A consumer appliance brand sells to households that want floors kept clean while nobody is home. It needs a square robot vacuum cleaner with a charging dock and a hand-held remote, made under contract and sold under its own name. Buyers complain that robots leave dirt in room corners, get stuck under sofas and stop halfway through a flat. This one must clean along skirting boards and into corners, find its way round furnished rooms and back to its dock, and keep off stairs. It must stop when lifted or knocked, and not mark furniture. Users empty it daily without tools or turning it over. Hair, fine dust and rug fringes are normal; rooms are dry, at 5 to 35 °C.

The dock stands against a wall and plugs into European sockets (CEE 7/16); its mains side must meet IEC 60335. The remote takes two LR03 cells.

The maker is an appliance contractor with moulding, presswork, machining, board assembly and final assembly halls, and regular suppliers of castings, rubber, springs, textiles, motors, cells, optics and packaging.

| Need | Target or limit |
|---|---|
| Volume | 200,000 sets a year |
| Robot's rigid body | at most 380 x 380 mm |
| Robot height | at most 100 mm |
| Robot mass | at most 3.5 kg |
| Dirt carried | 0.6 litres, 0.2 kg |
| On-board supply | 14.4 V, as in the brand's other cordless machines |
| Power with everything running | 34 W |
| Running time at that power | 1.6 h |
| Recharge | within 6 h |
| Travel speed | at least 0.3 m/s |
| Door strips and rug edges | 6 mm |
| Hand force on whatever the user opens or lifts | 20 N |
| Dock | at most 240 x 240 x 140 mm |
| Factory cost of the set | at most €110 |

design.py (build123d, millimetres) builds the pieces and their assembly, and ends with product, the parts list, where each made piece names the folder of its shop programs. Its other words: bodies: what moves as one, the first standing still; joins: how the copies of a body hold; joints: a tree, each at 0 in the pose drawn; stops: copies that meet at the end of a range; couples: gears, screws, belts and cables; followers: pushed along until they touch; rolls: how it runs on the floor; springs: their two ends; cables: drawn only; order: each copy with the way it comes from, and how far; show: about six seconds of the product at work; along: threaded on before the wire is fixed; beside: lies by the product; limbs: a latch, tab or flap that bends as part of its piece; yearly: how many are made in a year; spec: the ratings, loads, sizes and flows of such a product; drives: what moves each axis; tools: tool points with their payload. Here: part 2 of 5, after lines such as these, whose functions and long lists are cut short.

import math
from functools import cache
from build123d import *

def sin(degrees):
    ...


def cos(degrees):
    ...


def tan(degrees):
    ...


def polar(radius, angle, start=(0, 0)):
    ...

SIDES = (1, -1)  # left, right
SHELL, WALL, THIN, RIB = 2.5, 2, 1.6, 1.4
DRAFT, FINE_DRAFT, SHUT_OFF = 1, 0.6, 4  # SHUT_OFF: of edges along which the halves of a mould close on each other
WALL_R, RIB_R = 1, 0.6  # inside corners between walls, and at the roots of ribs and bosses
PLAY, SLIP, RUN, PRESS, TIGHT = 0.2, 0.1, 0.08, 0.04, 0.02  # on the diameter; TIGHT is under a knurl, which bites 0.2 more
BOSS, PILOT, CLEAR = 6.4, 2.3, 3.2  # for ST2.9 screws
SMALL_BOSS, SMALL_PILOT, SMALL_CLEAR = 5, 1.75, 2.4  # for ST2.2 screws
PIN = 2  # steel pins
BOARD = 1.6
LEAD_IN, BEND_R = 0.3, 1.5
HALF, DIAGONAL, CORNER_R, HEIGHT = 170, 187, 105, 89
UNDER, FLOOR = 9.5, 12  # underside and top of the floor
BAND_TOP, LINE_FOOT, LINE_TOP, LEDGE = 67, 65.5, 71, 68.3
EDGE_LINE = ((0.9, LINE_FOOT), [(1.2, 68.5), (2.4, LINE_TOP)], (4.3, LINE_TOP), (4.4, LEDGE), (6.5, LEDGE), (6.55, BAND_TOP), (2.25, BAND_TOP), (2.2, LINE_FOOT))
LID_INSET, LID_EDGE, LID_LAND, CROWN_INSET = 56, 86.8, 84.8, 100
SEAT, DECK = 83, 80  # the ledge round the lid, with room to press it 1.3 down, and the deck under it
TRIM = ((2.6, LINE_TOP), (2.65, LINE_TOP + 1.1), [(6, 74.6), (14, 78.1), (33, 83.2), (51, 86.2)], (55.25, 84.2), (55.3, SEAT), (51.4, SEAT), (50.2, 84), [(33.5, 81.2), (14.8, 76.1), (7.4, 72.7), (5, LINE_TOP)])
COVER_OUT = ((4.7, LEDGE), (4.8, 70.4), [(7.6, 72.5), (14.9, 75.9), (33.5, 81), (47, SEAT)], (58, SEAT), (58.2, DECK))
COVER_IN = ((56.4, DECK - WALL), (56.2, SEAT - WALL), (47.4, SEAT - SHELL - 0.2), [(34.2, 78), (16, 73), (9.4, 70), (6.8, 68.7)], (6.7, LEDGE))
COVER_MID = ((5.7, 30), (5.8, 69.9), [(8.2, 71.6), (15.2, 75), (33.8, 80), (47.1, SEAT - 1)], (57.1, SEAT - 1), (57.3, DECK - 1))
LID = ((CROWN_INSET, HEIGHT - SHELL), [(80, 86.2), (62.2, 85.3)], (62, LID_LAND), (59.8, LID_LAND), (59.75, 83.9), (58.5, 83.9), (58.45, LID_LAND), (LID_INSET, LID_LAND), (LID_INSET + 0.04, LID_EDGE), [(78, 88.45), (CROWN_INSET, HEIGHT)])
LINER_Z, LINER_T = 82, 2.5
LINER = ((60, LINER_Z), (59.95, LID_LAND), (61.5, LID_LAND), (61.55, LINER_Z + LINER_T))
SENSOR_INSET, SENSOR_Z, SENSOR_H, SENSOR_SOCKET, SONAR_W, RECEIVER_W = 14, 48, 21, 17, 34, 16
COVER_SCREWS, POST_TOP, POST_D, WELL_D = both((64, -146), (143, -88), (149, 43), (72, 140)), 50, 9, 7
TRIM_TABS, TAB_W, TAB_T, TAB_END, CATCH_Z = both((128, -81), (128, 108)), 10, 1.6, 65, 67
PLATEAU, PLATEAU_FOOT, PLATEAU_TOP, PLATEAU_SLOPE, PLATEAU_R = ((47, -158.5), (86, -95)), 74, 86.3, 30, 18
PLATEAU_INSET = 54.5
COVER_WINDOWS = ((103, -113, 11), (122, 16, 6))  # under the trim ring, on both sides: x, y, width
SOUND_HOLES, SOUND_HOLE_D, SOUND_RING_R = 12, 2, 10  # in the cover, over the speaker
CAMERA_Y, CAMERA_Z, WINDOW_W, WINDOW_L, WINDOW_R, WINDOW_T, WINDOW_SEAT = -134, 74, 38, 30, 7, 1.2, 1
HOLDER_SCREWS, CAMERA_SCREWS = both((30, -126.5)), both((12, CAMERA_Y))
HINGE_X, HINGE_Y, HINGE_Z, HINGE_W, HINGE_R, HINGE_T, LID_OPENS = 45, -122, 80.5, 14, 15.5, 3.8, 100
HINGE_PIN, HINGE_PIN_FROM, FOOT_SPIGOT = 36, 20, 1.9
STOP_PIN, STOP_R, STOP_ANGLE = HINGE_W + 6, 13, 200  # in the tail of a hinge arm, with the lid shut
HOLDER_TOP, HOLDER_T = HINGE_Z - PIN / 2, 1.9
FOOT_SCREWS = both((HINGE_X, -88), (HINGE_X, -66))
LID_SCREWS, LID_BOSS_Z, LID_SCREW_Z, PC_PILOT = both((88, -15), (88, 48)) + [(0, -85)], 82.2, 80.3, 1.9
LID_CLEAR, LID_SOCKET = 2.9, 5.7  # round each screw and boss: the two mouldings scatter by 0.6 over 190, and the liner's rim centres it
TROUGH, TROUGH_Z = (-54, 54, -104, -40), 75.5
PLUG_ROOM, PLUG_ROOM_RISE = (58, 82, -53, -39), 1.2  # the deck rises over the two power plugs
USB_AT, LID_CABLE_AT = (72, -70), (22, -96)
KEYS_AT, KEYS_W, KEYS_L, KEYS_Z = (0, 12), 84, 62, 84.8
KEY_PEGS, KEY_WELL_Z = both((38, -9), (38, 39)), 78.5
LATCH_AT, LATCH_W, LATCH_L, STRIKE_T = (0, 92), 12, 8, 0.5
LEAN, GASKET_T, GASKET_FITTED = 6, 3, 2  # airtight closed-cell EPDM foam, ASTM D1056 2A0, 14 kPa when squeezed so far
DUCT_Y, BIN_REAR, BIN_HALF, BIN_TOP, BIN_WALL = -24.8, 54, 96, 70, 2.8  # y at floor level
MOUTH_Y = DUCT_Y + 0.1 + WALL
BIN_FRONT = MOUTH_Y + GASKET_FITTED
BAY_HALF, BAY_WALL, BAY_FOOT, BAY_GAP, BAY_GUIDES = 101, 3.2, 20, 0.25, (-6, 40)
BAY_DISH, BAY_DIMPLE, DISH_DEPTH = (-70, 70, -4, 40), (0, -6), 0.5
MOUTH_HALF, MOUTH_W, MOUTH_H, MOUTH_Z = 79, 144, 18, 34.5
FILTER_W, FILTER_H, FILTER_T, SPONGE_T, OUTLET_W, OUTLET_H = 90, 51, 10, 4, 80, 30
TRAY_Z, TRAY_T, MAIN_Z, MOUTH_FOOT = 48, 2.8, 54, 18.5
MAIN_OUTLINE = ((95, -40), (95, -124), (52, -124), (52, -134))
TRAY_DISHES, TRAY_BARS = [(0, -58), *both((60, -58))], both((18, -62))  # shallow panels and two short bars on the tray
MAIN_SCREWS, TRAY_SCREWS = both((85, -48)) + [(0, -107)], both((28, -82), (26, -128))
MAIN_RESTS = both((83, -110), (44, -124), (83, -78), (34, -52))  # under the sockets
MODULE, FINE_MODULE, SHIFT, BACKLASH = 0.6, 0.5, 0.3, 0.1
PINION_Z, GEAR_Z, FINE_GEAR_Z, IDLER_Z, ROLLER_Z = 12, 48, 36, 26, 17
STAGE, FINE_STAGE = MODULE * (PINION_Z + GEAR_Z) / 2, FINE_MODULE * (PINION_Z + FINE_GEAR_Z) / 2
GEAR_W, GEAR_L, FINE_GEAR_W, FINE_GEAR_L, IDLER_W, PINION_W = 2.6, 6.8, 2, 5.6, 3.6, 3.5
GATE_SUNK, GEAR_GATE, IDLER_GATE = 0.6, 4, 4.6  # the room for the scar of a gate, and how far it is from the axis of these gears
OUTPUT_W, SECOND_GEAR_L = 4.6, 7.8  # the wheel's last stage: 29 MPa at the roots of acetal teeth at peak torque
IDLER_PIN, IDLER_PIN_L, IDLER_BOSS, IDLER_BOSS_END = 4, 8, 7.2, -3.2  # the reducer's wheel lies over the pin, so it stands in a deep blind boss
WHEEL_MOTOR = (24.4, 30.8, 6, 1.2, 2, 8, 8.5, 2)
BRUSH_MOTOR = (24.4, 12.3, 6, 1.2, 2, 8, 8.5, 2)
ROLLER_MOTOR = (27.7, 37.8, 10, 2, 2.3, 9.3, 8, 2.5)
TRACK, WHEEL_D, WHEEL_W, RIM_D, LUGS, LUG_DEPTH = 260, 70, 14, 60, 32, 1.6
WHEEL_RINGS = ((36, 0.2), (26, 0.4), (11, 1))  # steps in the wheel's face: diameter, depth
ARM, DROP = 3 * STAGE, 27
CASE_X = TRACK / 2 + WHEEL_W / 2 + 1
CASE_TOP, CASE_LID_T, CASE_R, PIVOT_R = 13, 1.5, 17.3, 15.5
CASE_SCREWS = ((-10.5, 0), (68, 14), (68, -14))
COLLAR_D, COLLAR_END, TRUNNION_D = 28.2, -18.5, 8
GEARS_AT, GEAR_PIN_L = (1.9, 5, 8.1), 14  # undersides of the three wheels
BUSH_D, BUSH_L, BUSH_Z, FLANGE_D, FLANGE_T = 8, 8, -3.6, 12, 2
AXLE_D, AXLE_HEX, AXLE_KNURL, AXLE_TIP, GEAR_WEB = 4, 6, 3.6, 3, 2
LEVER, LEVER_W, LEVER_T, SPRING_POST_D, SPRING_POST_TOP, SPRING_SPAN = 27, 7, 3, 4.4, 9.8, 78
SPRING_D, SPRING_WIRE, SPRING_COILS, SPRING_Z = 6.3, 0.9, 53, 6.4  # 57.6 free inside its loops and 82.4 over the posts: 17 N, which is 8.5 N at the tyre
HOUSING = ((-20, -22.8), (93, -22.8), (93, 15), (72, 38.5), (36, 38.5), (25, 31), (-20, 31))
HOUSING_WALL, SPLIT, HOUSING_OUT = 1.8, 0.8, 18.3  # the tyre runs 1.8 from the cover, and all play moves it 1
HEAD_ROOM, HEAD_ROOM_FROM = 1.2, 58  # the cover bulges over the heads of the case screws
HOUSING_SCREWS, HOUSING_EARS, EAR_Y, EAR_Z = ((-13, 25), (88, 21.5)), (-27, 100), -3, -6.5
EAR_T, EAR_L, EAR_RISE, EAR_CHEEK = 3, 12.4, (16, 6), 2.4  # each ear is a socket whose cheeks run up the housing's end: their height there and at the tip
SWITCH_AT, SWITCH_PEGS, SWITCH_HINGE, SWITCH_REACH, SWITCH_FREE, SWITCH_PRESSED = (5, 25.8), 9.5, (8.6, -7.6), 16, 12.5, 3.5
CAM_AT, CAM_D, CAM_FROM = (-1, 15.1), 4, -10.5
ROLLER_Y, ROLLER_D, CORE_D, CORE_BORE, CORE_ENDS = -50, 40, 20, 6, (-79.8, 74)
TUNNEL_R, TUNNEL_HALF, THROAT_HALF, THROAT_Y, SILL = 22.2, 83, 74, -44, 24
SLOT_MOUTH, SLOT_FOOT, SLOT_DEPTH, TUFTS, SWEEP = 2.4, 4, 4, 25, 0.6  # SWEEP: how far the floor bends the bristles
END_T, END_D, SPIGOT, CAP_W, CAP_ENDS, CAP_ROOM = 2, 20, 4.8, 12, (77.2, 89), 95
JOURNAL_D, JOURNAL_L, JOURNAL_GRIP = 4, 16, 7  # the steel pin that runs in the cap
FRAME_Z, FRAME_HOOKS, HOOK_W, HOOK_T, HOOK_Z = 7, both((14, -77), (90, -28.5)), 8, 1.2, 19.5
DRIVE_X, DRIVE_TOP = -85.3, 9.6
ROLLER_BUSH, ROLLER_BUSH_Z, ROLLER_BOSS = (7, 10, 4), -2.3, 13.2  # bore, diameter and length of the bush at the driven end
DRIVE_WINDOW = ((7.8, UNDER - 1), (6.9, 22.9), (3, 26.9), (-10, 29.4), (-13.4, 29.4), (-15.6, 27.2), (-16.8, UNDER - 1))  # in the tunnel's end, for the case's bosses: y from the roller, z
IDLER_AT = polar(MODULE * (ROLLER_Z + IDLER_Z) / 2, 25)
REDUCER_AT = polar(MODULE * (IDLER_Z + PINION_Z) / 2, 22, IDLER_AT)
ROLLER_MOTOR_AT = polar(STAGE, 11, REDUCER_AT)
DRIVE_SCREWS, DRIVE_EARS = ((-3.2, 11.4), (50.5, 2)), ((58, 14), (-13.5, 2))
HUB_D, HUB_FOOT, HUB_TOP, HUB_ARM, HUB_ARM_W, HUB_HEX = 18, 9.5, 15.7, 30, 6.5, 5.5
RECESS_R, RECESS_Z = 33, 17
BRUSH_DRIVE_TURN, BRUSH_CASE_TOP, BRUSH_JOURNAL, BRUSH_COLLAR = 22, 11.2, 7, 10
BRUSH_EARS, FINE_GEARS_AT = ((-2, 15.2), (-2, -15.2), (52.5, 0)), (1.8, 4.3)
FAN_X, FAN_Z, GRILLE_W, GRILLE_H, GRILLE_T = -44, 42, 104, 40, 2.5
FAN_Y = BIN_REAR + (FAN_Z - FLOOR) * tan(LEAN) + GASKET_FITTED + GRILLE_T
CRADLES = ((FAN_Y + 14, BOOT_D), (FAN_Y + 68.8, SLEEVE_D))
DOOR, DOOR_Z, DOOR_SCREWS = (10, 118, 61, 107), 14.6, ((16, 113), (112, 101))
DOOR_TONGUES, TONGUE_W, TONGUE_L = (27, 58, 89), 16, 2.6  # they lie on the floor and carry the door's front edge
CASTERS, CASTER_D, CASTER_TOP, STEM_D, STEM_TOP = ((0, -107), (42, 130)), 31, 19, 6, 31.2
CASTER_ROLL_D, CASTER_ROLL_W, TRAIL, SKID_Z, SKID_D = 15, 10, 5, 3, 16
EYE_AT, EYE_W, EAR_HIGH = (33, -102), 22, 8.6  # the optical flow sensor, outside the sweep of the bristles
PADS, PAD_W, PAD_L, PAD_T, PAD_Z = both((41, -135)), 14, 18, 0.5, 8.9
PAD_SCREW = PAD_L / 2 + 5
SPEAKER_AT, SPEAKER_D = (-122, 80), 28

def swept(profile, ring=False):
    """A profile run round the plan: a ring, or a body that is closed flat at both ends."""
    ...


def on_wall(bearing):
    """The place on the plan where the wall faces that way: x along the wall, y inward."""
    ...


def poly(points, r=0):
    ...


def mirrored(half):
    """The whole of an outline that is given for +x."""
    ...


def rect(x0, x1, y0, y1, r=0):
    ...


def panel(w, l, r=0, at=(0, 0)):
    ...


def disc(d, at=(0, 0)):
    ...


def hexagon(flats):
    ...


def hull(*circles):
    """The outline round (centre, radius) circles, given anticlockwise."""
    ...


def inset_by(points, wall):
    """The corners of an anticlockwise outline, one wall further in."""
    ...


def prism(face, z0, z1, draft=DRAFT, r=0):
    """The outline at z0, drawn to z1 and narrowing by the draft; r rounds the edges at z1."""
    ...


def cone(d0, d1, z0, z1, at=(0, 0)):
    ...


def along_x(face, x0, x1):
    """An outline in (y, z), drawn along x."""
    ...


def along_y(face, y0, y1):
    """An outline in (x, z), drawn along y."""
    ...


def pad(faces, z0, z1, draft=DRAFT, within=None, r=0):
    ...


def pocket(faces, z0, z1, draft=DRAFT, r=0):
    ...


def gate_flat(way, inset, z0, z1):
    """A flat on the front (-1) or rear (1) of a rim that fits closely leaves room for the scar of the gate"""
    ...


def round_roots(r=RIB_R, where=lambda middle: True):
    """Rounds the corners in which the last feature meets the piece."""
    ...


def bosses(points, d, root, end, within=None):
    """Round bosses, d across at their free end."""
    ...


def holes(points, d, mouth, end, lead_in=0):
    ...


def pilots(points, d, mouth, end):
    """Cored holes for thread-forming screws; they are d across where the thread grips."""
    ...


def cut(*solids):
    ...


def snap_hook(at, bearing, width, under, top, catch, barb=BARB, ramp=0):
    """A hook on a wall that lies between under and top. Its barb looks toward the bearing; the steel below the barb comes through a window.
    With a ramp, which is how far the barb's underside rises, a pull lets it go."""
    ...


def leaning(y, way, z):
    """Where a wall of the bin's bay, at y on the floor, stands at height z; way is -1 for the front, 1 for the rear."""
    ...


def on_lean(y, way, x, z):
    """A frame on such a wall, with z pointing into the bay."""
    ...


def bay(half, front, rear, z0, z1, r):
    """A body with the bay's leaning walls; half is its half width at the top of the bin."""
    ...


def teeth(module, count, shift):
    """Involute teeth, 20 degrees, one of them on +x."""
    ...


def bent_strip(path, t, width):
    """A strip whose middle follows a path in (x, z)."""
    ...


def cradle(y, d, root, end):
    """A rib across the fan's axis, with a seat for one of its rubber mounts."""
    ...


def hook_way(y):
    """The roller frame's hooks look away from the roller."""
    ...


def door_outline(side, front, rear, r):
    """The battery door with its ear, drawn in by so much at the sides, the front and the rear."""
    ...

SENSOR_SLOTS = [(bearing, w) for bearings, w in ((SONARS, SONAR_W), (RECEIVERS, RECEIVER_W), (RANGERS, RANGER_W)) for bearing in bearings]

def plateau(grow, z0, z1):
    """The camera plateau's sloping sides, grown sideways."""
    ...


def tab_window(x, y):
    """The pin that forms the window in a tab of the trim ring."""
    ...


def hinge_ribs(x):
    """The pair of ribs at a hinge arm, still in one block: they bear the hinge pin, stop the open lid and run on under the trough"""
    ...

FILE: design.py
@cache
def make_top_cover():
    below, ceiling, root = swept(COVER_MID), PLATEAU_TOP - WALL, HEIGHT
    x0, x1, y0, y1 = TROUGH
    with BuildPart() as cover:
        add(swept(COVER_IN + COVER_OUT))
        gate_flat(1, EDGE_LINE[3][0] + GATE_SUNK, LEDGE, LINE_TOP)
        # camera plateau
        add((plateau(0, PLATEAU_FOOT - 2, PLATEAU_TOP) - swept(((PLATEAU_INSET + 0.3, 60), (PLATEAU_INSET - 0.1, HEIGHT))) - below).solids())
        room = plateau(-2.3, PLATEAU_FOOT - 2.5, ceiling)
        room += Solid.extrude(room.faces().sort_by(Axis.Z)[0], (0, 0, -2))
        cut(*(room - swept(((PLATEAU_INSET - 1.7, 60), (PLATEAU_INSET - 2.1, HEIGHT)))).solids())
        pocket(panel(WINDOW_W + 0.3, WINDOW_L + 0.3, WINDOW_R, (0, CAMERA_Y)), PLATEAU_TOP, PLATEAU_TOP - WINDOW_SEAT)
        pocket(panel(WINDOW_W - 4, WINDOW_L - 4, WINDOW_R - 2, (0, CAMERA_Y)), PLATEAU_TOP, ceiling - 1)
        # bin bay, with notches for the duct's mouth and the fan's grille
        add(bay(BAY_HALF + BAY_WALL, BIN_FRONT - BAY_GAP - BAY_WALL, BIN_REAR + BAY_GAP + BAY_WALL, BAY_FOOT, DECK - 1, 4 + BAY_WALL))
        cut(bay(BAY_HALF, BIN_FRONT - BAY_GAP, BIN_REAR + BAY_GAP, BAY_FOOT - 1, DECK + 1, 4))
        guides = [prism(panel(7, WALL + 0.6, at=(side * (BAY_HALF - 3), y)), BAY_FOOT, BIN_TOP - 4, FINE_DRAFT) for side in SIDES for y in BAY_GUIDES]
        add([guide - bay(BIN_HALF + BAY_GAP, BIN_FRONT, BIN_REAR, BAY_FOOT - 1, DECK, 4) for guide in guides])
        pocket(rect(-MOUTH_HALF - 2, MOUTH_HALF + 2, -35, -10), BAY_FOOT - 1, TRAY_Z + TRAY_T + 0.4)
        pocket(panel(GRILLE_W + 2.4, 30, at=(FAN_X, FAN_Y - 4)), BAY_FOOT - 1, FAN_Z + GRILLE_H / 2 + 0.8)
        # trough and ribs for the hinge arms
        pad(rect(x0 - WALL, x1 + WALL, y0 - WALL, y1 + WALL, 8), DECK - 1, TROUGH_Z - WALL, 5)
        inside = below.fuse(plateau(-1.2, PLATEAU_FOOT - 2, ceiling + 1) - swept(((PLATEAU_INSET - 1, 60), (PLATEAU_INSET - 1, HEIGHT))))
        add([part for side in SIDES for part in (hinge_ribs(side * HINGE_X) & inside).solids()])
        pocket(rect(x0, x1, y0, y1, 6), DECK, TROUGH_Z, 5)
        # screw wells, catches, and ribs that hold the sensor boards and the fan
        add([part for at in COVER_SCREWS for part in (cone(WELL_D + 3.2, WELL_D + 4.2, POST_TOP, root, at) & below).solids()])
        cut(*[cone(WELL_D, WELL_D + 1, POST_TOP + WALL, root, at) for at in COVER_SCREWS])
        holes(COVER_SCREWS, CLEAR, POST_TOP - 1, POST_TOP + 3)
        for x, y in TRIM_TABS:
            wedge = along_x(poly([(y + u, z) for u, z in mirrored([(2 + (z - CATCH_Z) * tan(SHUT_OFF), z) for z in (CATCH_Z, root)])]), x - 5, x + 5)
            add((wedge & prism(panel(3.6, TAB_W, at=(x - math.copysign(1.5, x), y)), root, CATCH_Z + 0.1, FINE_DRAFT) & below).solids())
        for x, y in TRIM_TABS:
            side, face = math.copysign(1, x), -TAB_T / 2
            slot = [(face - 0.4, root), (face - 0.1, CATCH_Z + 2.7), (face + 0.6, CATCH_Z + 0.9), (face - 0.15, CATCH_Z + 0.1), (face - 0.25, 60), (2, 60), (2.4, root)]  # ramps both ways: the ring prises off
            cut(along_y(poly([(x + side * u, z) for u, z in slot]), y - 8, y + 8) & prism(panel(12, TAB_W + 1.8, at=(x, y)), root, 60, FINE_DRAFT))
        add([part for bearing, w in SENSOR_SLOTS for part in ((on_wall(bearing) * prism(panel(1.8, 4.4, at=(0, SENSOR_INSET + 1.6)), root, SENSOR_Z + SENSOR_H + 0.15, FINE_DRAFT)) & inside).solids()])
        add([part for y, d in CRADLES for part in (cradle(y, d, root - 4, FAN_Z + 3) & below).solids()])
        # hinge bearings and bosses under the plateau
        pad([panel(2.4, 7, at=(side * (HINGE_PIN_FROM + 2), HINGE_Y)) for side in SIDES], ceiling + 1, HOLDER_TOP, FINE_DRAFT)
        for x in (HINGE_X, -HINGE_X):
            gap = HINGE_W / 2 + 0.5
            pocket(rect(x - gap, x + gap, HINGE_Y - 6, y0 + 6), 60, ceiling, FINE_DRAFT)
            pocket(rect(x - gap, x + gap, y0, y1 - 4), 60, TROUGH_Z - WALL, FINE_DRAFT)
        pocket([panel(HINGE_PIN + 1, PIN + PLAY, at=(side * (HINGE_PIN_FROM + HINGE_PIN / 2), HINGE_Y)) for side in SIDES], HOLDER_TOP - 1, HINGE_Z + PIN / 2 + 0.1, 0)
        bosses(HOLDER_SCREWS, SMALL_BOSS, ceiling + 1, HOLDER_TOP)
        pilots(HOLDER_SCREWS, SMALL_PILOT, HOLDER_TOP, ceiling + 0.5)
        pad(rect(*(v + way * WALL for v, way in zip(PLUG_ROOM, (-1, 1, -1, 1))), 4), DECK - 0.5, DECK + PLUG_ROOM_RISE, 20)
        pocket(rect(*PLUG_ROOM, 2), DECK - WALL, DECK - WALL + PLUG_ROOM_RISE, 20)
        pocket([panel(w, w, 1, (side * x, y)) for x, y, w in COVER_WINDOWS for side in SIDES], SEAT + 1, LINE_TOP)
        pocket([disc(SOUND_HOLE_D + 0.2, polar(SOUND_RING_R, 360 * k / SOUND_HOLES, SPEAKER_AT)) for k in range(SOUND_HOLES)], SEAT + 1, LINE_TOP)
        # openings in the deck
        pocket([panel(9, 17, 2, USB_AT), panel(10, 12, 2, LID_CABLE_AT)], DECK + 1, TROUGH_Z - 3)
        pocket(panel(LATCH_W + 2.3, LATCH_L + 2.3, at=LATCH_AT), DECK, DECK - 0.8)
        pocket(panel(LATCH_W + 0.1, LATCH_L + 0.1, at=LATCH_AT), DECK, DECK - 3, 0)
    return cover.part


@cache
def make_trim_ring():
    with BuildPart() as ring:
        add(swept(TRIM, ring=True))
        cut(plateau(0.35, LINE_TOP + 1.5, HEIGHT))
        pad([panel(TAB_T + 0.3, TAB_W + 0.3, at=at) for at in TRIM_TABS], HEIGHT, TAB_END, FINE_DRAFT, within=swept(((6, 60), (6, 73), (14.4, 77), (33, 82), (50, 84))))
        cut(*[tab_window(*at) for at in TRIM_TABS])
    return ring.part


@cache
def make_lid():
    with BuildPart() as lid:
        add(swept(LID))
        bosses(LID_SCREWS, SMALL_BOSS - 0.2, LID_EDGE + 0.6, LID_BOSS_Z)
        pilots(LID_SCREWS, PC_PILOT, LID_BOSS_Z, LID_EDGE + 0.5)
    return lid.part


@cache
def make_lid_liner():
    top = LINER_Z + LINER_T
    with BuildPart() as liner:
        add(swept(LINER))
        gate_flat(-1, LID[3][0] + GATE_SUNK, LID_LAND, LINER_Z)
        pad(panel(KEYS_W + 11, KEYS_L + 11, 8, KEYS_AT), LINER_Z + 0.5, KEY_WELL_Z, 20)
        pocket(panel(KEYS_W + 8, KEYS_L + 8, 6, KEYS_AT), top, KEY_WELL_Z + LINER_T, 20)
        pad(rect(LID_CABLE_AT[0] - 4, LID_CABLE_AT[0] + 4, -88, -23.5, 2), LINER_Z + 0.5, LINER_Z - 1.2, 20)  # channel for the key board's cable
        pocket(rect(LID_CABLE_AT[0] - 2.4, LID_CABLE_AT[0] + 2.4, -86, -18, 1.5), top, LINER_Z + 0.8, 20)
        bosses(KEY_PEGS, 4, KEY_WELL_Z + 1, KEYS_Z)
        bosses(KEY_PEGS, 2, KEYS_Z, KEYS_Z + BOARD - 0.2)
        bosses(FOOT_SCREWS, SMALL_BOSS, LINER_Z + 1, top + 0.8)
        bosses(FOOT_SCREWS, SMALL_BOSS - 0.2, LINER_Z + 1, LINER_Z - FOOT_SPIGOT)  # locate the hinge arms
        pilots(FOOT_SCREWS, SMALL_PILOT, LINER_Z - FOOT_SPIGOT, 86)
        bosses(LID_SCREWS, LID_SOCKET + 3.3, LINER_Z + 1, LID_SCREW_Z)
        pocket([disc(LID_SOCKET, at) for at in LID_SCREWS], top, LID_BOSS_Z)
        holes(LID_SCREWS, LID_CLEAR, LID_SCREW_Z, top)
        pocket(panel(6, 9, 2, LID_CABLE_AT), top + 1, LINER_Z - 1)
    return liner.part


def hinge_foot_pins():
    """The pins that form the screw holes in a hinge arm's foot."""
    under = LINER_Z - HINGE_T - HINGE_Z
    places = [(y - HINGE_Y, HINGE_W / 2) for x, y in FOOT_SCREWS if x > 0]
    return [along_y(disc(SMALL_CLEAR, at), under - 0.5, under + HINGE_T).fuse(along_y(disc(SMALL_BOSS, at), under + HINGE_T - FOOT_SPIGOT, under + HINGE_T + 1)) for at in places]


@cache
def make_hinge_arm():
    """A gooseneck about its pin, with a tail for the stop pin: x to the rear, y up."""
    top, outer, inner, spoke = LINER_Z - HINGE_Z, HINGE_R + HINGE_T / 2, HINGE_R - HINGE_T / 2, 5 - LID_OPENS
    stop = polar(STOP_R, STOP_ANGLE)
    with BuildPart() as arm:
        with BuildSketch() as neck:
            Circle(outer)
            Circle(inner, mode=Mode.SUBTRACT)
            Polygon((0, top), (0, 0), polar(30, spoke), (30, -30), (30, top), align=None, mode=Mode.INTERSECT)
            with Locations(polar(outer, spoke)):
                Rectangle(2 * outer, HINGE_T, rotation=spoke)
            Circle(outer, mode=Mode.INTERSECT)
            Circle(3.2)
            add(hull(((0, 0), 2.2), (stop, 2.4)))
            add(rect(HINGE_R, FOOT_SCREWS[-1][1] - HINGE_Y + 4, top - HINGE_T, top))
        pad(neck.face(), 0, HINGE_W, FINE_DRAFT)
        holes([(0, 0), stop], PIN - TIGHT, 0, HINGE_W)
        cut(*[cone(PIN + SLIP, PIN - TIGHT, face, face + way * 4, at) for at in ((0, 0), stop) for face, way in ((0, 1), (HINGE_W, -1))])  # the cores taper, and the pins grip in the middle
        cut(*hinge_foot_pins())
    return arm.part


@cache
def make_camera_window():
    with BuildPart() as window:
        with BuildSketch():
            RectangleRounded(WINDOW_W, WINDOW_L, WINDOW_R - 0.1)
        extrude(amount=WINDOW_T)
    return window.part


@cache
def make_camera_holder():
    """The bezel under the window; its ends hold the hinge pins up in their bearings."""
    under, top, middle, end = HOLDER_TOP - HOLDER_T, PLATEAU_TOP - WALL - 0.05, (0, CAMERA_Y), HINGE_X - HINGE_W / 2 - 0.4
    with BuildPart() as holder:
        pad(poly(mirrored([(21, CAMERA_Y - 15.5), (end, CAMERA_Y + 6), (end, HINGE_Y + 3.6)])), under, HOLDER_TOP)
        pad(panel(WINDOW_W - 1, WINDOW_L - 1, WINDOW_R, middle), HOLDER_TOP - 1, top)
        pocket(panel(WINDOW_W - 4, WINDOW_L - 4, WINDOW_R - 1, middle), top, top - 2.7, 55)
        pocket(panel(WINDOW_W - 4, WINDOW_L - 4, WINDOW_R - 2, middle), under, DECK)
        bosses(CAMERA_SCREWS, SMALL_BOSS, DECK + 0.5, CAMERA_Z)
        pilots(CAMERA_SCREWS, SMALL_PILOT, CAMERA_Z, DECK + 0.3)
        holes([middle], 9, under, top)
        holes(HOLDER_SCREWS, SMALL_CLEAR, under, HOLDER_TOP)
    return holder.part


# ---------------------------------------------------------------- duct tray, battery door, casters, pads

MOUTH = on_lean(MOUTH_Y, -1, 0, MOUTH_Z)


def side_core(y, way, w, h, x, z):
    """The slide that forms a window in a leaning wall at y, and leaves it toward way."""
    y = leaning(y, -way if y == MOUTH_Y else way, z)
    return Pos(x, y - way * 5, z) * Rot(-90 * way, 0, 0) * prism(panel(w + 1, h + 1, 4), 40, 0, FINE_DRAFT)


def mouth_core():
    return side_core(MOUTH_Y, 1, MOUTH_W, MOUTH_H, 0, MOUTH_Z)

@cache
def make_duct_tray():
    top, foot = TRAY_Z + TRAY_T, MOUTH_FOOT
    wall = poly([(leaning(MOUTH_Y - t, -1, z), z) for t, z in ((0, foot), (0, top), (WALL, top), (WALL, foot))])
    outline = [(MOUTH_HALF - 1, leaning(MOUTH_Y - 1, -1, top)), (MOUTH_HALF - 1, -37), (95, -37), *MAIN_OUTLINE[1:]]
    with BuildPart() as tray:
        pad(poly(mirrored(outline)), top, TRAY_Z)
        add(along_x(wall, -90, 90) & prism(panel(2 * MOUTH_HALF + 1, 60, at=(0, MOUTH_Y)), top + 1, foot - 1))
        pad([rect(-THROAT_HALF, THROAT_HALF, -38, -36.4)] + [panel(RIB, 56, at=(side * 40, -80)) for side in SIDES], top - 1, top + 1.5)
        pad([panel(4, 18, 1, at) for at in TRAY_BARS], top - 1, top + 1)
        pocket([panel(16, 12, 2, at) for at in TRAY_DISHES], top, top - DISH_DEPTH, 30)
        bosses(MAIN_SCREWS, BOSS, top - 1, MAIN_Z)
        bosses(MAIN_RESTS, 3, top - 1, MAIN_Z)
        bosses(MAIN_SCREWS, BOSS - 0.8, TRAY_Z + 1, TRAY_Z - 2.5)
        pilots(MAIN_SCREWS, PILOT, MAIN_Z, TRAY_Z - 3)
        holes(TRAY_SCREWS, CLEAR, top, TRAY_Z)
        cut(mouth_core())
    return tray.part


DUCT_GASKET = ((2 * MOUTH_HALF - 2, MOUTH_H + 12, 7), (MOUTH_W + 1, MOUTH_H + 1, 4))
FAN_GASKET = ((GRILLE_W, GRILLE_H, 5), (GRILLE_W - 14, GRILLE_H - 10, 2))
FILTER_GASKET = ((FILTER_W, FILTER_H - 2 * WALL_R, 2), (FILTER_W - 8, FILTER_H - 9, 2))  # its foot clears the round corner of the bin's floor


def gasket(outer, window):
    with BuildPart() as part:
        with BuildSketch():
            RectangleRounded(*outer)
            RectangleRounded(*window, mode=Mode.SUBTRACT)
        extrude(amount=GASKET_T)
    return part.part


@cache
def make_duct_gasket():
    return gasket(*DUCT_GASKET)


@cache
def make_fan_gasket():
    return gasket(*FAN_GASKET)


@cache
def make_filter_gasket():
    return gasket(*FILTER_GASKET)


@cache
def make_battery_door():
    y0, bevel = DOOR[2], 0.4
    with BuildPart() as door:
        outline = door_outline(0.2, 0.2, 0.4, 2)
        pad(outline, DOOR_Z - bevel, UNDER)
        pad(outline, DOOR_Z - bevel, DOOR_Z, 45)  # clears the round corner of the recess
        pocket(door_outline(1.8, 2.6, 2, 1), DOOR_Z, FLOOR)
        pad([rect(x - TONGUE_W / 2, x + TONGUE_W / 2, y0 - TONGUE_L, y0 + 1) for x in DOOR_TONGUES], DOOR_Z - bevel, FLOOR)
        pad([panel(9.6, 9.6, WALL_R, at) for at in DOOR_SCREWS], FLOOR - 1, DOOR_Z)  # the screws' seats fill their corners
        pocket([disc(6.6, at) for at in DOOR_SCREWS], UNDER, DOOR_Z - WALL)
        holes(DOOR_SCREWS, CLEAR, UNDER, DOOR_Z)
    return door.part


def caster_pin_core():
    return along_y(disc(PIN - TIGHT, (TRAIL, CASTER_ROLL_D / 2)), -CASTER_ROLL_W / 2 - 3, CASTER_ROLL_W / 2 + 3)


@cache
def make_caster_fork():
    """Its cheeks and three ribs slope up to the skirt, and lift the roller over a sill.
    The stem and its shoulder get PTFE grease before they go into the tub, so that it swivels on a smooth floor."""
    under, hem, rim, cheek = CASTER_TOP - WALL, UNDER + 1, CASTER_D - 0.6, CASTER_ROLL_W / 2 + 1.4
    skids = cone(SKID_D, rim, SKID_Z, hem).fuse(cone(rim, rim, hem, CASTER_TOP))
    with BuildPart() as fork:
        pad(disc(CASTER_D), CASTER_TOP - 0.3, hem)
        pocket(disc(CASTER_D - 3.4), hem, under)
        bosses([(0, 0)], STEM_D + 4, under + 1, CASTER_TOP)
        pad(disc(STEM_D + 0.1), CASTER_TOP, STEM_TOP, FINE_DRAFT)
        ribs = [rect(-CASTER_D, TRAIL - CASTER_ROLL_D / 2 - 1, -0.9, 0.9)] + [rect(-2, -0.2, side * cheek, side * CASTER_D) for side in SIDES]
        pad(ribs + [panel(CASTER_D, 2.6, at=(0, side * cheek)) for side in SIDES], under + 0.5, SKID_Z - 1, FINE_DRAFT, within=skids)
        pilots([(0, 0)], PILOT, STEM_TOP, under)
        cut(caster_pin_core())
    return fork.part


@cache
def make_caster_roller():
    """Only the hub touches the fork: the rim, with the scar of the gate, stands back."""
    r, w, rim, bore = CASTER_ROLL_D / 2, CASTER_ROLL_W / 2, CASTER_ROLL_W / 2 - GATE_SUNK, (PIN + PLAY) / 2
    with BuildPart() as roller:
        with BuildSketch(Plane.XZ):
            with BuildLine():
                for way in SIDES:
                    ThreePointArc((r, 0), (r - 0.3, way * rim / 2), (r - 1, way * rim))
                    Polyline((r - 1, way * rim), (r - 2.5, way * rim), (r - 2.6, way), (bore + 1.7, way), (bore + 1.6, way * w), (bore, way * w))
                Line((bore, w), (bore, -w))
            make_face()
        revolve(axis=Axis.Z)
    return roller.part


PAD_PATH = [(PAD_SCREW + 4.5, FLOOR + EAR_HIGH + PAD_T / 2), (PAD_L / 2, FLOOR + EAR_HIGH + PAD_T / 2), (PAD_L / 2, PAD_Z + PAD_T / 2), (-PAD_L / 2, PAD_Z + PAD_T / 2), (-PAD_L / 2, FLOOR + 2)]


@cache
def make_charging_pad():
    with BuildPart() as contact:
        add(bent_strip(PAD_PATH, PAD_T, PAD_W))
        holes([(PAD_SCREW, 0)], CLEAR, FLOOR, FLOOR + 10)
    return contact.part


# ---------------------------------------------------------------- gears


def pinion(module, shaft):
    with BuildPart() as gear:
        pad(teeth(module, PINION_Z, SHIFT), 0, PINION_W, 0)
        holes([(0, 0)], shaft, 0, PINION_W)
    return gear.part


@cache
def make_wheel_pinion():
    return pinion(MODULE, WHEEL_MOTOR[4])


@cache
def make_roller_pinion():
    return pinion(MODULE, ROLLER_MOTOR[4])


@cache
def make_brush_pinion():
    return pinion(FINE_MODULE, BRUSH_MOTOR[4])


def gate_track(at, radius):
    """A case's floor is relieved where the scar of a gear's gate runs round"""
    pocket(disc(2 * radius + 3.2, at), THIN, THIN - 0.4, 45)


def compound_gear(module, count, width, length):
    with BuildPart() as gear:
        pad(teeth(module, count, -SHIFT), 0, width, 0)
        pad(teeth(module, PINION_Z, SHIFT), width, length, 0)
        holes([(0, 0)], PIN + PLAY, 0, length, LEAD_IN)
    return gear.part


@cache
def make_first_gear():
    return compound_gear(MODULE, GEAR_Z, GEAR_W, GEAR_L)


@cache
def make_second_gear():
    return compound_gear(MODULE, GEAR_Z, GEAR_W, SECOND_GEAR_L)


@cache
def make_first_brush_gear():
    return compound_gear(FINE_MODULE, FINE_GEAR_Z, FINE_GEAR_W, FINE_GEAR_L)


@cache
def make_second_brush_gear():
    return compound_gear(FINE_MODULE, FINE_GEAR_Z, FINE_GEAR_W, FINE_GEAR_L)


@cache
def make_axle_gear():
    with BuildPart() as gear:
        pad(teeth(MODULE, GEAR_Z, -SHIFT), 0, OUTPUT_W, 0)
        pocket(disc(22) - disc(11), OUTPUT_W - 2.2, OUTPUT_W, 0)
        pocket(hexagon(AXLE_HEX - PRESS), 0, OUTPUT_W - GEAR_WEB, 0)  # the web over it is shut in between the axle's head and the lid
        holes([(0, 0)], AXLE_TIP - PRESS, 0, OUTPUT_W)
    return gear.part


@cache
def make_idler():
    with BuildPart() as gear:
        pad(teeth(MODULE, IDLER_Z, -SHIFT), 0, IDLER_W, 0)
        holes([(0, 0)], IDLER_PIN + PLAY, 0, IDLER_W, LEAD_IN)
    return gear.part


@cache
def make_roller_gear():
    """With its journals, and the square spigot that drives the roller."""
    low = THIN + 0.3
    with BuildPart() as gear:
        pad(teeth(MODULE, ROLLER_Z, SHIFT), low, low + IDLER_W, 0)
        pad(disc(ROLLER_BUSH[0] - 0.15), low, -2.6, 0)
        pad(panel(SPIGOT, SPIGOT), -2.6, -7.8, FINE_DRAFT)
        pad(disc(6), low + IDLER_W, DRIVE_TOP - PLAY, FINE_DRAFT)
        pad(disc(4.4), DRIVE_TOP - PLAY, DRIVE_TOP + CASE_LID_T, 0)
        pocket(disc(2.6), -7.8, low, FINE_DRAFT)
        pocket(disc(2.2), DRIVE_TOP + CASE_LID_T, low + THIN, FINE_DRAFT)
    return gear.part


@cache
def make_brush_shaft():
    """The last gear of a side brush drive, with its journals and the hexagonal post."""
    low, post = THIN + 0.3, HUB_FOOT + 1.7 - RECESS_Z - WALL
    with BuildPart() as shaft:
        pad(teeth(FINE_MODULE, FINE_GEAR_Z, -SHIFT), low, low + 3, 0)
        pad(disc(BRUSH_JOURNAL), low, HUB_TOP - RECESS_Z - WALL, FINE_DRAFT)
        pad(hexagon(HUB_HEX), HUB_TOP - RECESS_Z - WALL, post, FINE_DRAFT)
        pad(disc(4.4), low + 3, BRUSH_CASE_TOP - PLAY, FINE_DRAFT)
        pad(disc(3), BRUSH_CASE_TOP - PLAY, BRUSH_CASE_TOP + CASE_LID_T, 0)
        pilots([(0, 0)], SMALL_PILOT, post, low + 6.5)
    return shaft.part


# ---------------------------------------------------------------- wheel module

GEAR_PINS = [(STAGE, 0), (2 * STAGE, 0)]


def motor_seat(motor, at, z0, z1):
    """The bore for a motor's boss and its two screw holes, which lie across x."""
    holes([at], motor[2] + 0.1, z0, z1)
    holes([(at[0], at[1] + way * motor[6]) for way in SIDES], motor[7] + 0.2, z0, z1)


def swing_outline(less=0):
    return hull(((STAGE, 0), CASE_R - less), ((ARM, 0), CASE_R - less)).fuse(hull(((0, 0), PIVOT_R - less), ((STAGE, 0), CASE_R - less))).clean().face()


def swing_case(side):
    """The arm: a gear case that turns about its motor."""
    with BuildPart() as case:
        pad(swing_outline(), 0, CASE_TOP, FINE_DRAFT)
        pad([disc(SMALL_BOSS + 0.8, at) for at in CASE_SCREWS[1:]], 0, CASE_TOP, FINE_DRAFT)
        pad(hull(((0, side * 14), LEVER_W / 2), ((0, side * LEVER), LEVER_W / 2)), 0, LEVER_T, FINE_DRAFT)
        pocket(swing_outline(1.7), CASE_TOP, THIN, FINE_DRAFT, THIN / 2)
        bosses(CASE_SCREWS[:1], SMALL_BOSS, 1, CASE_TOP)
        pad(rect(0.9 - PIVOT_R, CASE_SCREWS[0][0] - 1.5, -1.2, 1.2), 1, CASE_TOP, FINE_DRAFT)
        bosses([(0, side * LEVER)], SPRING_POST_D, 1, SPRING_POST_TOP)
        round_roots()
        gate_track(GEAR_PINS[0], GEAR_GATE)
        for at, z in zip(GEAR_PINS, GEARS_AT):
            bosses([at], 4.8, 1, z - 0.1)
        bosses([(ARM, 0)], BUSH_D + 3.2, 1, BUSH_Z + BUSH_L - FLANGE_T)
        round_roots()
        bosses([(ARM, 0)], BUSH_D + 3.2, 0.5, BUSH_Z)
        round_roots(THIN / 2)
        # the collar round the motor is the inner journal; its cam works the wheel-drop switch
        pad(disc(COLLAR_D + 0.6), 0, COLLAR_END + WALL + PLAY, FINE_DRAFT)
        fillet(case.edges().filter_by(GeomType.CIRCLE).filter_by(lambda edge: abs(edge.radius - COLLAR_D / 2 - 0.3) < 0.01), THIN / 2)
        pad(disc(CAM_D + 0.4, (CAM_AT[0], side * CAM_AT[1])), 0, CAM_FROM, FINE_DRAFT)
        pad(disc(CAM_D + 0.06, (CAM_AT[0], side * CAM_AT[1])), CAM_FROM, COLLAR_END + WALL + PLAY, 0)
        pad(disc(COLLAR_D), COLLAR_END + WALL + PLAY, COLLAR_END, 0)
        pocket(disc(WHEEL_MOTOR[0] + 0.7), COLLAR_END, 0, FINE_DRAFT, THIN / 2)
        motor_seat(WHEEL_MOTOR, (0, 0), -1, 2)
        holes(GEAR_PINS, PIN - TIGHT, -1, CASE_TOP)
        holes([(ARM, 0)], BUSH_D - PRESS, BUSH_Z + BUSH_L - FLANGE_T, BUSH_Z, LEAD_IN)
        pilots(CASE_SCREWS, SMALL_PILOT, CASE_TOP, THIN)
        pilots([(0, side * LEVER)], SMALL_PILOT, SPRING_POST_TOP, THIN)
    return case.part


@cache
def make_left_swing_case():
    return swing_case(1)


@cache
def make_right_swing_case():
    return swing_case(-1)


@cache
def make_swing_case_lid():
    top = CASE_TOP + CASE_LID_T
    with BuildPart() as lid:
        pad([swing_outline(0.15)] + [disc(SMALL_BOSS + 0.5, at) for at in CASE_SCREWS[1:]], CASE_TOP, top, 0)
        bosses([(0, 0)], TRUNNION_D + 3, top - 1, HOUSING_OUT - THIN - PLAY)
        pad(disc(TRUNNION_D), top, HOUSING_OUT, 0)
        pocket(disc(TRUNNION_D - 3), CASE_TOP, HOUSING_OUT - THIN)
        bosses(GEAR_PINS[:1], 4.8, CASE_TOP + 1, GEARS_AT[0] + GEAR_L + PLAY)
        holes(GEAR_PINS, PIN + SLIP, 0, top)
        holes([(ARM, 0)], AXLE_TIP + PLAY, CASE_TOP, top, LEAD_IN)
        holes(CASE_SCREWS, SMALL_CLEAR, CASE_TOP, top)
    return lid.part


AXLE_FROM, KNURL_TO = -WHEEL_W - 0.5, BUSH_Z - 0.3
AXLE_STEPS = [(AXLE_KNURL, KNURL_TO), (AXLE_D - RUN, BUSH_Z + BUSH_L + 0.1), (5.6, GEARS_AT[2]), (AXLE_HEX / cos(30), GEARS_AT[2] + OUTPUT_W - GEAR_WEB), (AXLE_TIP, CASE_TOP + CASE_LID_T - 0.1)]


@cache
def make_axle():
    """A straight knurl is rolled on the end that is pressed into the wheel."""
    _, (journal, shoulder), (collar, head), (_, head_top), (tip, end) = AXLE_STEPS
    with BuildPart() as axle:
        pad(disc(AXLE_KNURL), AXLE_FROM, KNURL_TO, 0)
        pad(disc(journal), KNURL_TO, shoulder, 0)
        pad(disc(collar), shoulder, head, 0)
        pad(hexagon(AXLE_HEX), head, head_top, 0)
        pad(disc(tip), head_top, end, 0)
    return axle.part


WHEEL_FACES = (TRACK / 2 - CASE_X - WHEEL_W / 2, TRACK / 2 - CASE_X + WHEEL_W / 2)
TYRE_KEYS = [polar(RIM_D / 2 + 0.6, 60 * k + 30) for k in range(6)]


def wheel_rim():
    """The seat of the tyre, with six keyways."""
    inner, outer = WHEEL_FACES
    return cone(RIM_D, RIM_D - 0.3, outer, inner).cut(*[cone(3, 3.3, outer, inner, at) for at in TYRE_KEYS])


@cache
def make_wheel():
    inner, outer = WHEEL_FACES
    with BuildPart() as wheel:
        add(wheel_rim())
        pocket(disc(RIM_D - 4.6), outer, inner + WALL, r=WALL_R)
        pad([Rot(0, 0, 60 * k + 30) * panel(RIM_D - 3.6, RIB) for k in range(3)], inner + 1, BUSH_Z - 2)
        round_roots()
        bosses([(0, 0)], 7.4, inner + 1, KNURL_TO)
        bosses([(0, 0)], WHEEL_RINGS[-1][0] + 3, inner + 1, inner + 3)
        for d, depth in WHEEL_RINGS:
            pocket(disc(d), inner, inner + depth, 30)
        holes([(0, 0)], AXLE_KNURL - TIGHT, KNURL_TO, inner, LEAD_IN)
    return wheel.part


@cache
def make_tyre():
    inner, outer = WHEEL_FACES
    r, step = WHEEL_D / 2, 360 / LUGS
    lug = ((r - LUG_DEPTH, -0.36), (r, -0.24), (r, 0.24), (r - LUG_DEPTH, 0.36))
    with BuildPart() as tyre:
        pad(poly([polar(radius, step * (k + part)) for k in range(LUGS) for radius, part in lug]), inner, outer, FINE_DRAFT)
        cut(wheel_rim())
    return tyre.part


def ear_pin(x, y, z):
    """The pin that forms the screw hole in an ear."""
    return along_y(disc(CLEAR, (x, z)), y - 3.5, y + 3.5)


EAR_ROOTS = [(HOUSING[0][0], -1), (HOUSING[1][0], 1)]  # the housing's ends, and the way that the ear points from each


def housing_pins(side):
    """The slides that form the socket and the screw hole in each ear."""
    pins = []
    for x, (end, way) in zip(HOUSING_EARS, EAR_ROOTS):
        socket = panel(EAR_L - 3.2, 2 * (SPLIT - EAR_Z - EAR_CHEEK), 2, (way * (EAR_L / 2 - 0.1) + end - x, 0))
        pin = prism(socket, EAR_RISE[0] + 2, EAR_T, FINE_DRAFT).fuse(cone(CLEAR, CLEAR, -1, EAR_T + 1))
        pins.append(Pos(x, side * EAR_Y, EAR_Z) * Rot(-90 * side, 0, 0) * pin.solid())
    return pins


def sided(points, side):
    return [(x, side * y) for x, y in points]


def switch_notch(side):
    return prism(rect(SWITCH_AT[0] - 12.7, SWITCH_AT[0] + 12.7, side * 26, side * 36), SPLIT, COLLAR_END + WALL, SHUT_OFF)


def wheel_housing(side):
    """The inboard half: the hood over the wheel, the inner bearing and the seat of the switch."""
    floor, room = COLLAR_END + WALL, inset_by(HOUSING, HOUSING_WALL)
    room[:2] = [(x, -30) for x, y in room[:2]]
    with BuildPart() as housing:
        pad(poly(sided(HOUSING, side)), SPLIT, COLLAR_END, FINE_DRAFT, within=prism(rect(-60, 140, side * HOUSING[0][1], side * 80), SPLIT, COLLAR_END, SHUT_OFF))  # the open side leans
        ear = ((-1, -0.08), (EAR_L, -0.08), (EAR_L, EAR_RISE[1]), (-1, EAR_RISE[0]))
        pad([poly([(end + way * out, side * (EAR_Y + up)) for out, up in ear]) for end, way in EAR_ROOTS], SPLIT, 2 * EAR_Z - SPLIT, FINE_DRAFT)
        pad(disc(BOSS, sided(HOUSING_SCREWS, side)[1]), SPLIT, COLLAR_END, FINE_DRAFT)
        pocket(poly(sided(room, side), WALL_R + 0.5), SPLIT, floor, FINE_DRAFT, WALL_R)
        bosses(sided(HOUSING_SCREWS, side), SMALL_BOSS, floor - 1, SPLIT)
        cut(switch_notch(side))
        pad([disc(2.25, (SWITCH_AT[0] + way * SWITCH_PEGS / 2, side * SWITCH_AT[1])) for way in SIDES], floor, floor + 5, FINE_DRAFT)
        for way in SIDES:
            snap_hook((SWITCH_AT[0] + way * 10.7, side * (SWITCH_AT[1] - 2)), 90 + way * 90, 4, COLLAR_END, floor, floor + 6.5)
        holes([(0, 0)], COLLAR_D + PLAY, floor, COLLAR_END, LEAD_IN)
        pilots(sided(HOUSING_SCREWS, side), SMALL_PILOT, SPLIT, floor)
        cut(*housing_pins(side))
    return housing.part


def cover_edge(side):
    """What the cover's open side leaves standing; it leans."""
    return prism(poly(sided([(-36, 10), (-9, -17), (100, -17), (100, 40), (-36, 40)], side)), SPLIT + HOUSING_WALL, HOUSING_OUT + HEAD_ROOM, SHUT_OFF)


def cover_rooms(side):
    return [prism(rect(start, 75, -side * 30, side * (CASE_R + 0.15), 1.5), SPLIT, ceiling - THIN, FINE_DRAFT, THIN / 2) for start, ceiling in ((-16.5, HOUSING_OUT), (HEAD_ROOM_FROM, HOUSING_OUT + HEAD_ROOM))]


def housing_cover(side):
    """The outboard half: the outer bearing, both stops of the arm and the spring's anchor."""
    roof, flange = CASE_R + 0.15, SPLIT + HOUSING_WALL
    stop = [polar(r, 90 - DROP, polar(LEVER_W / 2 + 0.05, -DROP)) for r in (12, 50)]
    with BuildPart() as cover:
        pad([poly(sided(HOUSING, side)), disc(BOSS, sided(HOUSING_SCREWS, side)[1])], SPLIT, flange, 0)
        for start, end in ((-18.3, HOUSING_OUT), (HEAD_ROOM_FROM - 2, HOUSING_OUT + HEAD_ROOM)):
            pad(rect(start, 76.8, -side * 20, side * (roof + HOUSING_WALL)), SPLIT + 1, end, FINE_DRAFT, within=cover_edge(side))
        fillet([edge for edge in cover.edges().filter_by(Plane.XY.offset(flange)) if abs(edge.center().Z - flange) < 0.01 and -19 < edge.center().X < 78 and -10 < side * edge.center().Y < 20], WALL_R)
        bosses([(SPRING_SPAN, side * LEVER)], SPRING_POST_D, SPLIT + 1, SPRING_POST_TOP)
        pad([Pos(SPRING_SPAN, side * LEVER) * Rot(0, 0, side * way) * rect(1.2, reach, -THIN / 2, THIN / 2) for way, reach in ((-35, 7), (-110, 9.2))], SPLIT + 1, SPRING_Z - 1, FINE_DRAFT)  # brace the post
        cut(*cover_rooms(side))
        pocket(rect(-21, -16, -side * 30, -side * 9), SPLIT, flange, 0)  # clears the cliff sensor
        pocket(poly(sided([(-4.2, 10), *stop, (-4.2, 45)], side)), SPLIT, LEVER_T + 0.4, FINE_DRAFT)
        holes([(0, 0)], TRUNNION_D + PLAY, HOUSING_OUT - THIN, HOUSING_OUT, LEAD_IN)
        holes(sided(HOUSING_SCREWS, side), SMALL_CLEAR, SPLIT, flange)
        pilots([(SPRING_SPAN, side * LEVER)], SMALL_PILOT, SPRING_POST_TOP, flange)
    return cover.part


@cache
def make_left_wheel_housing():
    return wheel_housing(1)


@cache
def make_right_wheel_housing():
    return wheel_housing(-1)


@cache
def make_left_housing_cover():
    return housing_cover(1)


@cache
def make_right_housing_cover():
    return housing_cover(-1)


SPRING_LOOP = SPRING_D - 2 * SPRING_WIRE  # what each loop adds to the coils, up to the far side of its post
SPRING_FREE, SPRING_FITTED = round((SPRING_COILS + 1) * SPRING_WIRE, 1), round(SPRING_SPAN + SPRING_POST_D - 2 * SPRING_LOOP, 1)  # of the coils alone


@cache
def make_suspension_spring():
    """The coils; the loop round each post is not drawn"""
    with BuildPart() as spring:
        with BuildSketch():
            Circle(SPRING_D / 2)
            Circle(SPRING_D / 2 - SPRING_WIRE, mode=Mode.SUBTRACT)
        extrude(amount=SPRING_FITTED)
    return spring.part


# ---------------------------------------------------------------- roller and its drive


def drive_outline(less=0):
    return hull(((0, 0), 7.9 - less), (REDUCER_AT, CASE_R - less)).fuse(hull((REDUCER_AT, CASE_R - less), (ROLLER_MOTOR_AT, 13.5 - less))).clean().face()


IDLER_PIN_Z = THIN + 0.3 + IDLER_W + PLAY - IDLER_PIN_L


def drive_pins():
    return [ear_pin(x, y + WALL / 2, DRIVE_TOP / 2) for x, y in DRIVE_EARS]


@cache
def make_roller_gear_case():
    with BuildPart() as case:
        pad([drive_outline()] + [disc(SMALL_BOSS + 0.8, at) for at in DRIVE_SCREWS], 0, DRIVE_TOP, FINE_DRAFT)
        pad([panel(11, WALL + 0.1, at=(x + math.copysign(2, 20 - x), y + WALL / 2)) for x, y in DRIVE_EARS], 0, DRIVE_TOP, FINE_DRAFT)
        pocket(drive_outline(1.45), DRIVE_TOP, THIN, FINE_DRAFT, THIN / 2)
        gate_track(IDLER_AT, IDLER_GATE)
        for at, d in ((IDLER_AT, IDLER_BOSS), (REDUCER_AT, PIN + 2.8)):
            bosses([at], d, 1, THIN + 0.2)
        bosses([IDLER_AT], IDLER_BOSS, 0.5, IDLER_BOSS_END)
        bosses([(0, 0)], ROLLER_BOSS, 0.5, ROLLER_BUSH_Z)
        holes([IDLER_AT], IDLER_PIN - TIGHT, 3, IDLER_PIN_Z)
        holes([REDUCER_AT], PIN - TIGHT, -1, 3)
        motor_seat(ROLLER_MOTOR, ROLLER_MOTOR_AT, -1, 2)
        holes([(0, 0)], ROLLER_BUSH[1] - PRESS, THIN, ROLLER_BUSH_Z, LEAD_IN)
        pilots(DRIVE_SCREWS, SMALL_PILOT, DRIVE_TOP, THIN)
        cut(*drive_pins())
    return case.part


@cache
def make_roller_case_lid():
    top = DRIVE_TOP + CASE_LID_T
    with BuildPart() as lid:
        pad([drive_outline(0.15)] + [disc(SMALL_BOSS + 0.5, at) for at in DRIVE_SCREWS], DRIVE_TOP, top, 0)
        bosses([REDUCER_AT], 4.8, DRIVE_TOP + 1, THIN + 0.3 + GEAR_L + PLAY)
        bosses([polar(5.4, 202, IDLER_AT)], 2.4, DRIVE_TOP + 1, THIN + 0.3 + IDLER_W + PLAY)  # keeps the idler on its pin
        holes([REDUCER_AT], PIN + SLIP, 0, top)
        holes([(0, 0)], 4.4 + PLAY, DRIVE_TOP, top, LEAD_IN)
        holes(DRIVE_SCREWS, SMALL_CLEAR, DRIVE_TOP, top)
    return lid.part


def turned(points, angle):
    return [(x * cos(angle) - y * sin(angle), x * sin(angle) + y * cos(angle)) for x, y in points]


CORE_R = CORE_D / 2
CORE_QUARTER = [(CORE_R, -4.2), (CORE_R, -SLOT_MOUTH / 2), (CORE_R - 1.5, -SLOT_MOUTH / 2), (CORE_R - SLOT_DEPTH, -SLOT_FOOT / 2), (CORE_R - SLOT_DEPTH, SLOT_FOOT / 2), (CORE_R - 1.5, SLOT_MOUTH / 2), (CORE_R, SLOT_MOUTH / 2), (CORE_R, 4.2)]
CORE_SECTION = [p for k in range(4) for p in turned(CORE_QUARTER, 90 * k)]
CORE_HOLE = [polar(CORE_BORE * cos(45) + 1, 45 + 90 * k) for k in range(4)]
CORE_SQUARE = 2 * CORE_HOLE[0][0]
DOVETAIL = [(CORE_R - 1.5, SLOT_MOUTH / 2 - 0.03), (CORE_R - SLOT_DEPTH + 0.03, SLOT_FOOT / 2 - 0.04), (CORE_R - SLOT_DEPTH + 0.03, 0.04 - SLOT_FOOT / 2), (CORE_R - 1.5, 0.03 - SLOT_MOUTH / 2)]
BLADE_SECTION = DOVETAIL + [(CORE_R + 1, 0.03 - SLOT_MOUTH / 2), (ROLLER_D / 2 - 0.5, -0.5), (ROLLER_D / 2 - 0.5, 0.5), (CORE_R + 1, SLOT_MOUTH / 2 - 0.03)]


@cache
def make_roller_core():
    with BuildPart() as core:
        pad(poly(CORE_SECTION) - poly(CORE_HOLE), *CORE_ENDS, 0)
    return core.part


@cache
def make_roller_blade():
    with BuildPart() as blade:
        pad(poly(BLADE_SECTION), *CORE_ENDS, 0)
    return blade.part


@cache
def make_bristle_strip():
    z0, z1 = CORE_ENDS
    with BuildPart() as strip:
        pad(poly(DOVETAIL + [(CORE_R + 0.5, 0.03 - SLOT_MOUTH / 2), (CORE_R + 0.5, SLOT_MOUTH / 2 - 0.03)]), z0, z1, 0)
        add([Pos(0, 0, z0 + (z1 - z0) * (k + 0.5) / TUFTS) * Rot(0, 90, 0) * cone(2, 4.6, CORE_R, ROLLER_D / 2 + SWEEP) for k in range(TUFTS)])
    return strip.part


def roller_end():
    """A flange that closes the slots and is welded on the core; its square plug takes the torque."""
    pad(disc(END_D), 0, END_T)
    pad(panel(CORE_SQUARE - SLIP, CORE_SQUARE - SLIP), 0, -8, FINE_DRAFT)


@cache
def make_roller_drive_end():
    with BuildPart() as end:
        roller_end()
        pocket(panel(SPIGOT + 0.25, SPIGOT + 0.25), END_T, -6.5, FINE_DRAFT)
    return end.part


@cache
def make_roller_idle_end():
    with BuildPart() as end:
        roller_end()
        holes([(0, 0)], JOURNAL_D - TIGHT, END_T, END_T - JOURNAL_GRIP, LEAD_IN)
    return end.part


@cache
def make_roller_cap():
    z0, z1 = CAP_ENDS
    with BuildPart() as cap:
        pad(panel(CAP_W, CAP_W, 3), z0, z1, FINE_DRAFT)
        pocket([disc(2, polar(5, 45 + 90 * k)) for k in range(4)], z1, z0 + THIN, FINE_DRAFT)
        pocket(disc(JOURNAL_D + PLAY + 0.15), z0, z1 - THIN, FINE_DRAFT)
    return cap.part


FELT_D, FELT_BORE, FELT_T = 15, 7.4, 1


@cache
def make_felt_washer():
    with BuildPart() as felt:
        with BuildSketch():
            Circle(FELT_D / 2)
            Circle(FELT_BORE / 2, mode=Mode.SUBTRACT)
        extrude(amount=FELT_T)
    return felt.part


WIPER_ENDS, WIPER_T, WIPER_Y, WIPER_Z, WIPER_FLANGE, WIPER_SEAT = (-78, 78), 0.8, ROLLER_Y + 20.5, 0.5, 7, 1
WIPER_SECTION = [(-WIPER_T, WIPER_Z), (0, WIPER_Z), (0, UNDER - WIPER_SEAT), (WIPER_FLANGE, UNDER - WIPER_SEAT), (WIPER_FLANGE, UNDER), (-WIPER_T, UNDER)]


@cache
def make_roller_frame():
    with BuildPart() as frame:
        pad(poly(mirrored([(78, ROLLER_Y - 34), (CAP_ROOM + 4, ROLLER_Y - 14), (CAP_ROOM + 4, ROLLER_Y + 32)]), 4), UNDER, FRAME_Z, 45)
        pocket(rect(WIPER_ENDS[0] - 0.2, WIPER_ENDS[1] + 0.2, WIPER_Y - 1, WIPER_Y + WIPER_FLANGE + 0.2), UNDER, UNDER - WIPER_SEAT, 0)
        pocket(rect(-TUNNEL_HALF + 3, TUNNEL_HALF - 3, ROLLER_Y - 19, WIPER_Y, 1), UNDER, FRAME_Z, 0)
        # a seat under the roller's cap, a stop behind it, and a tab that closes the window of the drive
        pad([panel(CAP_ENDS[1] - TUNNEL_HALF + 1, 1.8, at=((CAP_ENDS[1] + TUNNEL_HALF - 1) / 2 + 1, ROLLER_Y + way * 2.2)) for way in SIDES], UNDER - 1, (ROLLER_D - CAP_W) / 2, FINE_DRAFT)
        pad(rect(CAP_ENDS[1] + 0.1, CAP_ENDS[1] + 2.4, ROLLER_Y - 5, ROLLER_Y + 5), UNDER - 1, ROLLER_D / 2 + 2, FINE_DRAFT)
        window = along_x(poly([(ROLLER_Y + y - math.copysign(0.3, y), z) for y, z in DRIVE_WINDOW]), -TUNNEL_HALF - 3, -TUNNEL_HALF)
        tab = window & prism(rect(-TUNNEL_HALF - 2, -TUNNEL_HALF - 0.2, ROLLER_Y - 20, ROLLER_Y + 20), UNDER - 1, ROLLER_D / 2 - 2, FINE_DRAFT)
        add(tab - along_x(disc(ROLLER_BOSS + 0.6, (ROLLER_Y, ROLLER_D / 2)), -TUNNEL_HALF - 3, -TUNNEL_HALF))
        for x, y in FRAME_HOOKS:
            snap_hook((x, y), 90 * hook_way(y), HOOK_W, FRAME_Z, UNDER, HOOK_Z, barb=0.7, ramp=0.9)
    return frame.part


@cache
def make_wiper():
    """An extruded angle: its flange lies between the frame and the tub."""
    with BuildPart() as wiper:
        pad(poly(WIPER_SECTION), *WIPER_ENDS, 0)
    return wiper.part


# ---------------------------------------------------------------- side brushes

FINE_PINS, BRUSH_MOTOR_AT = [(FINE_STAGE, 0), (2 * FINE_STAGE, 0)], (3 * FINE_STAGE, 0)


def brush_outline(less=0):
    return hull(((0, 0), 11.7 - less), (BRUSH_MOTOR_AT, 13 - less))

@cache
def make_brush_gear_case():
    with BuildPart() as case:
        pad(brush_outline(), BRUSH_CASE_TOP, 0, FINE_DRAFT)
        pocket(brush_outline(1.5), BRUSH_CASE_TOP, THIN, FINE_DRAFT, THIN / 2)
        pad(disc(BRUSH_COLLAR), 0, -WALL, 0)
        for at, z in zip(FINE_PINS, FINE_GEARS_AT):
            bosses([at], 4.4, 1, z - 0.1)
        holes(FINE_PINS, PIN - TIGHT, -1, BRUSH_CASE_TOP)
        holes([(0, 0)], BRUSH_JOURNAL + PLAY, THIN, -WALL, LEAD_IN)
    return case.part
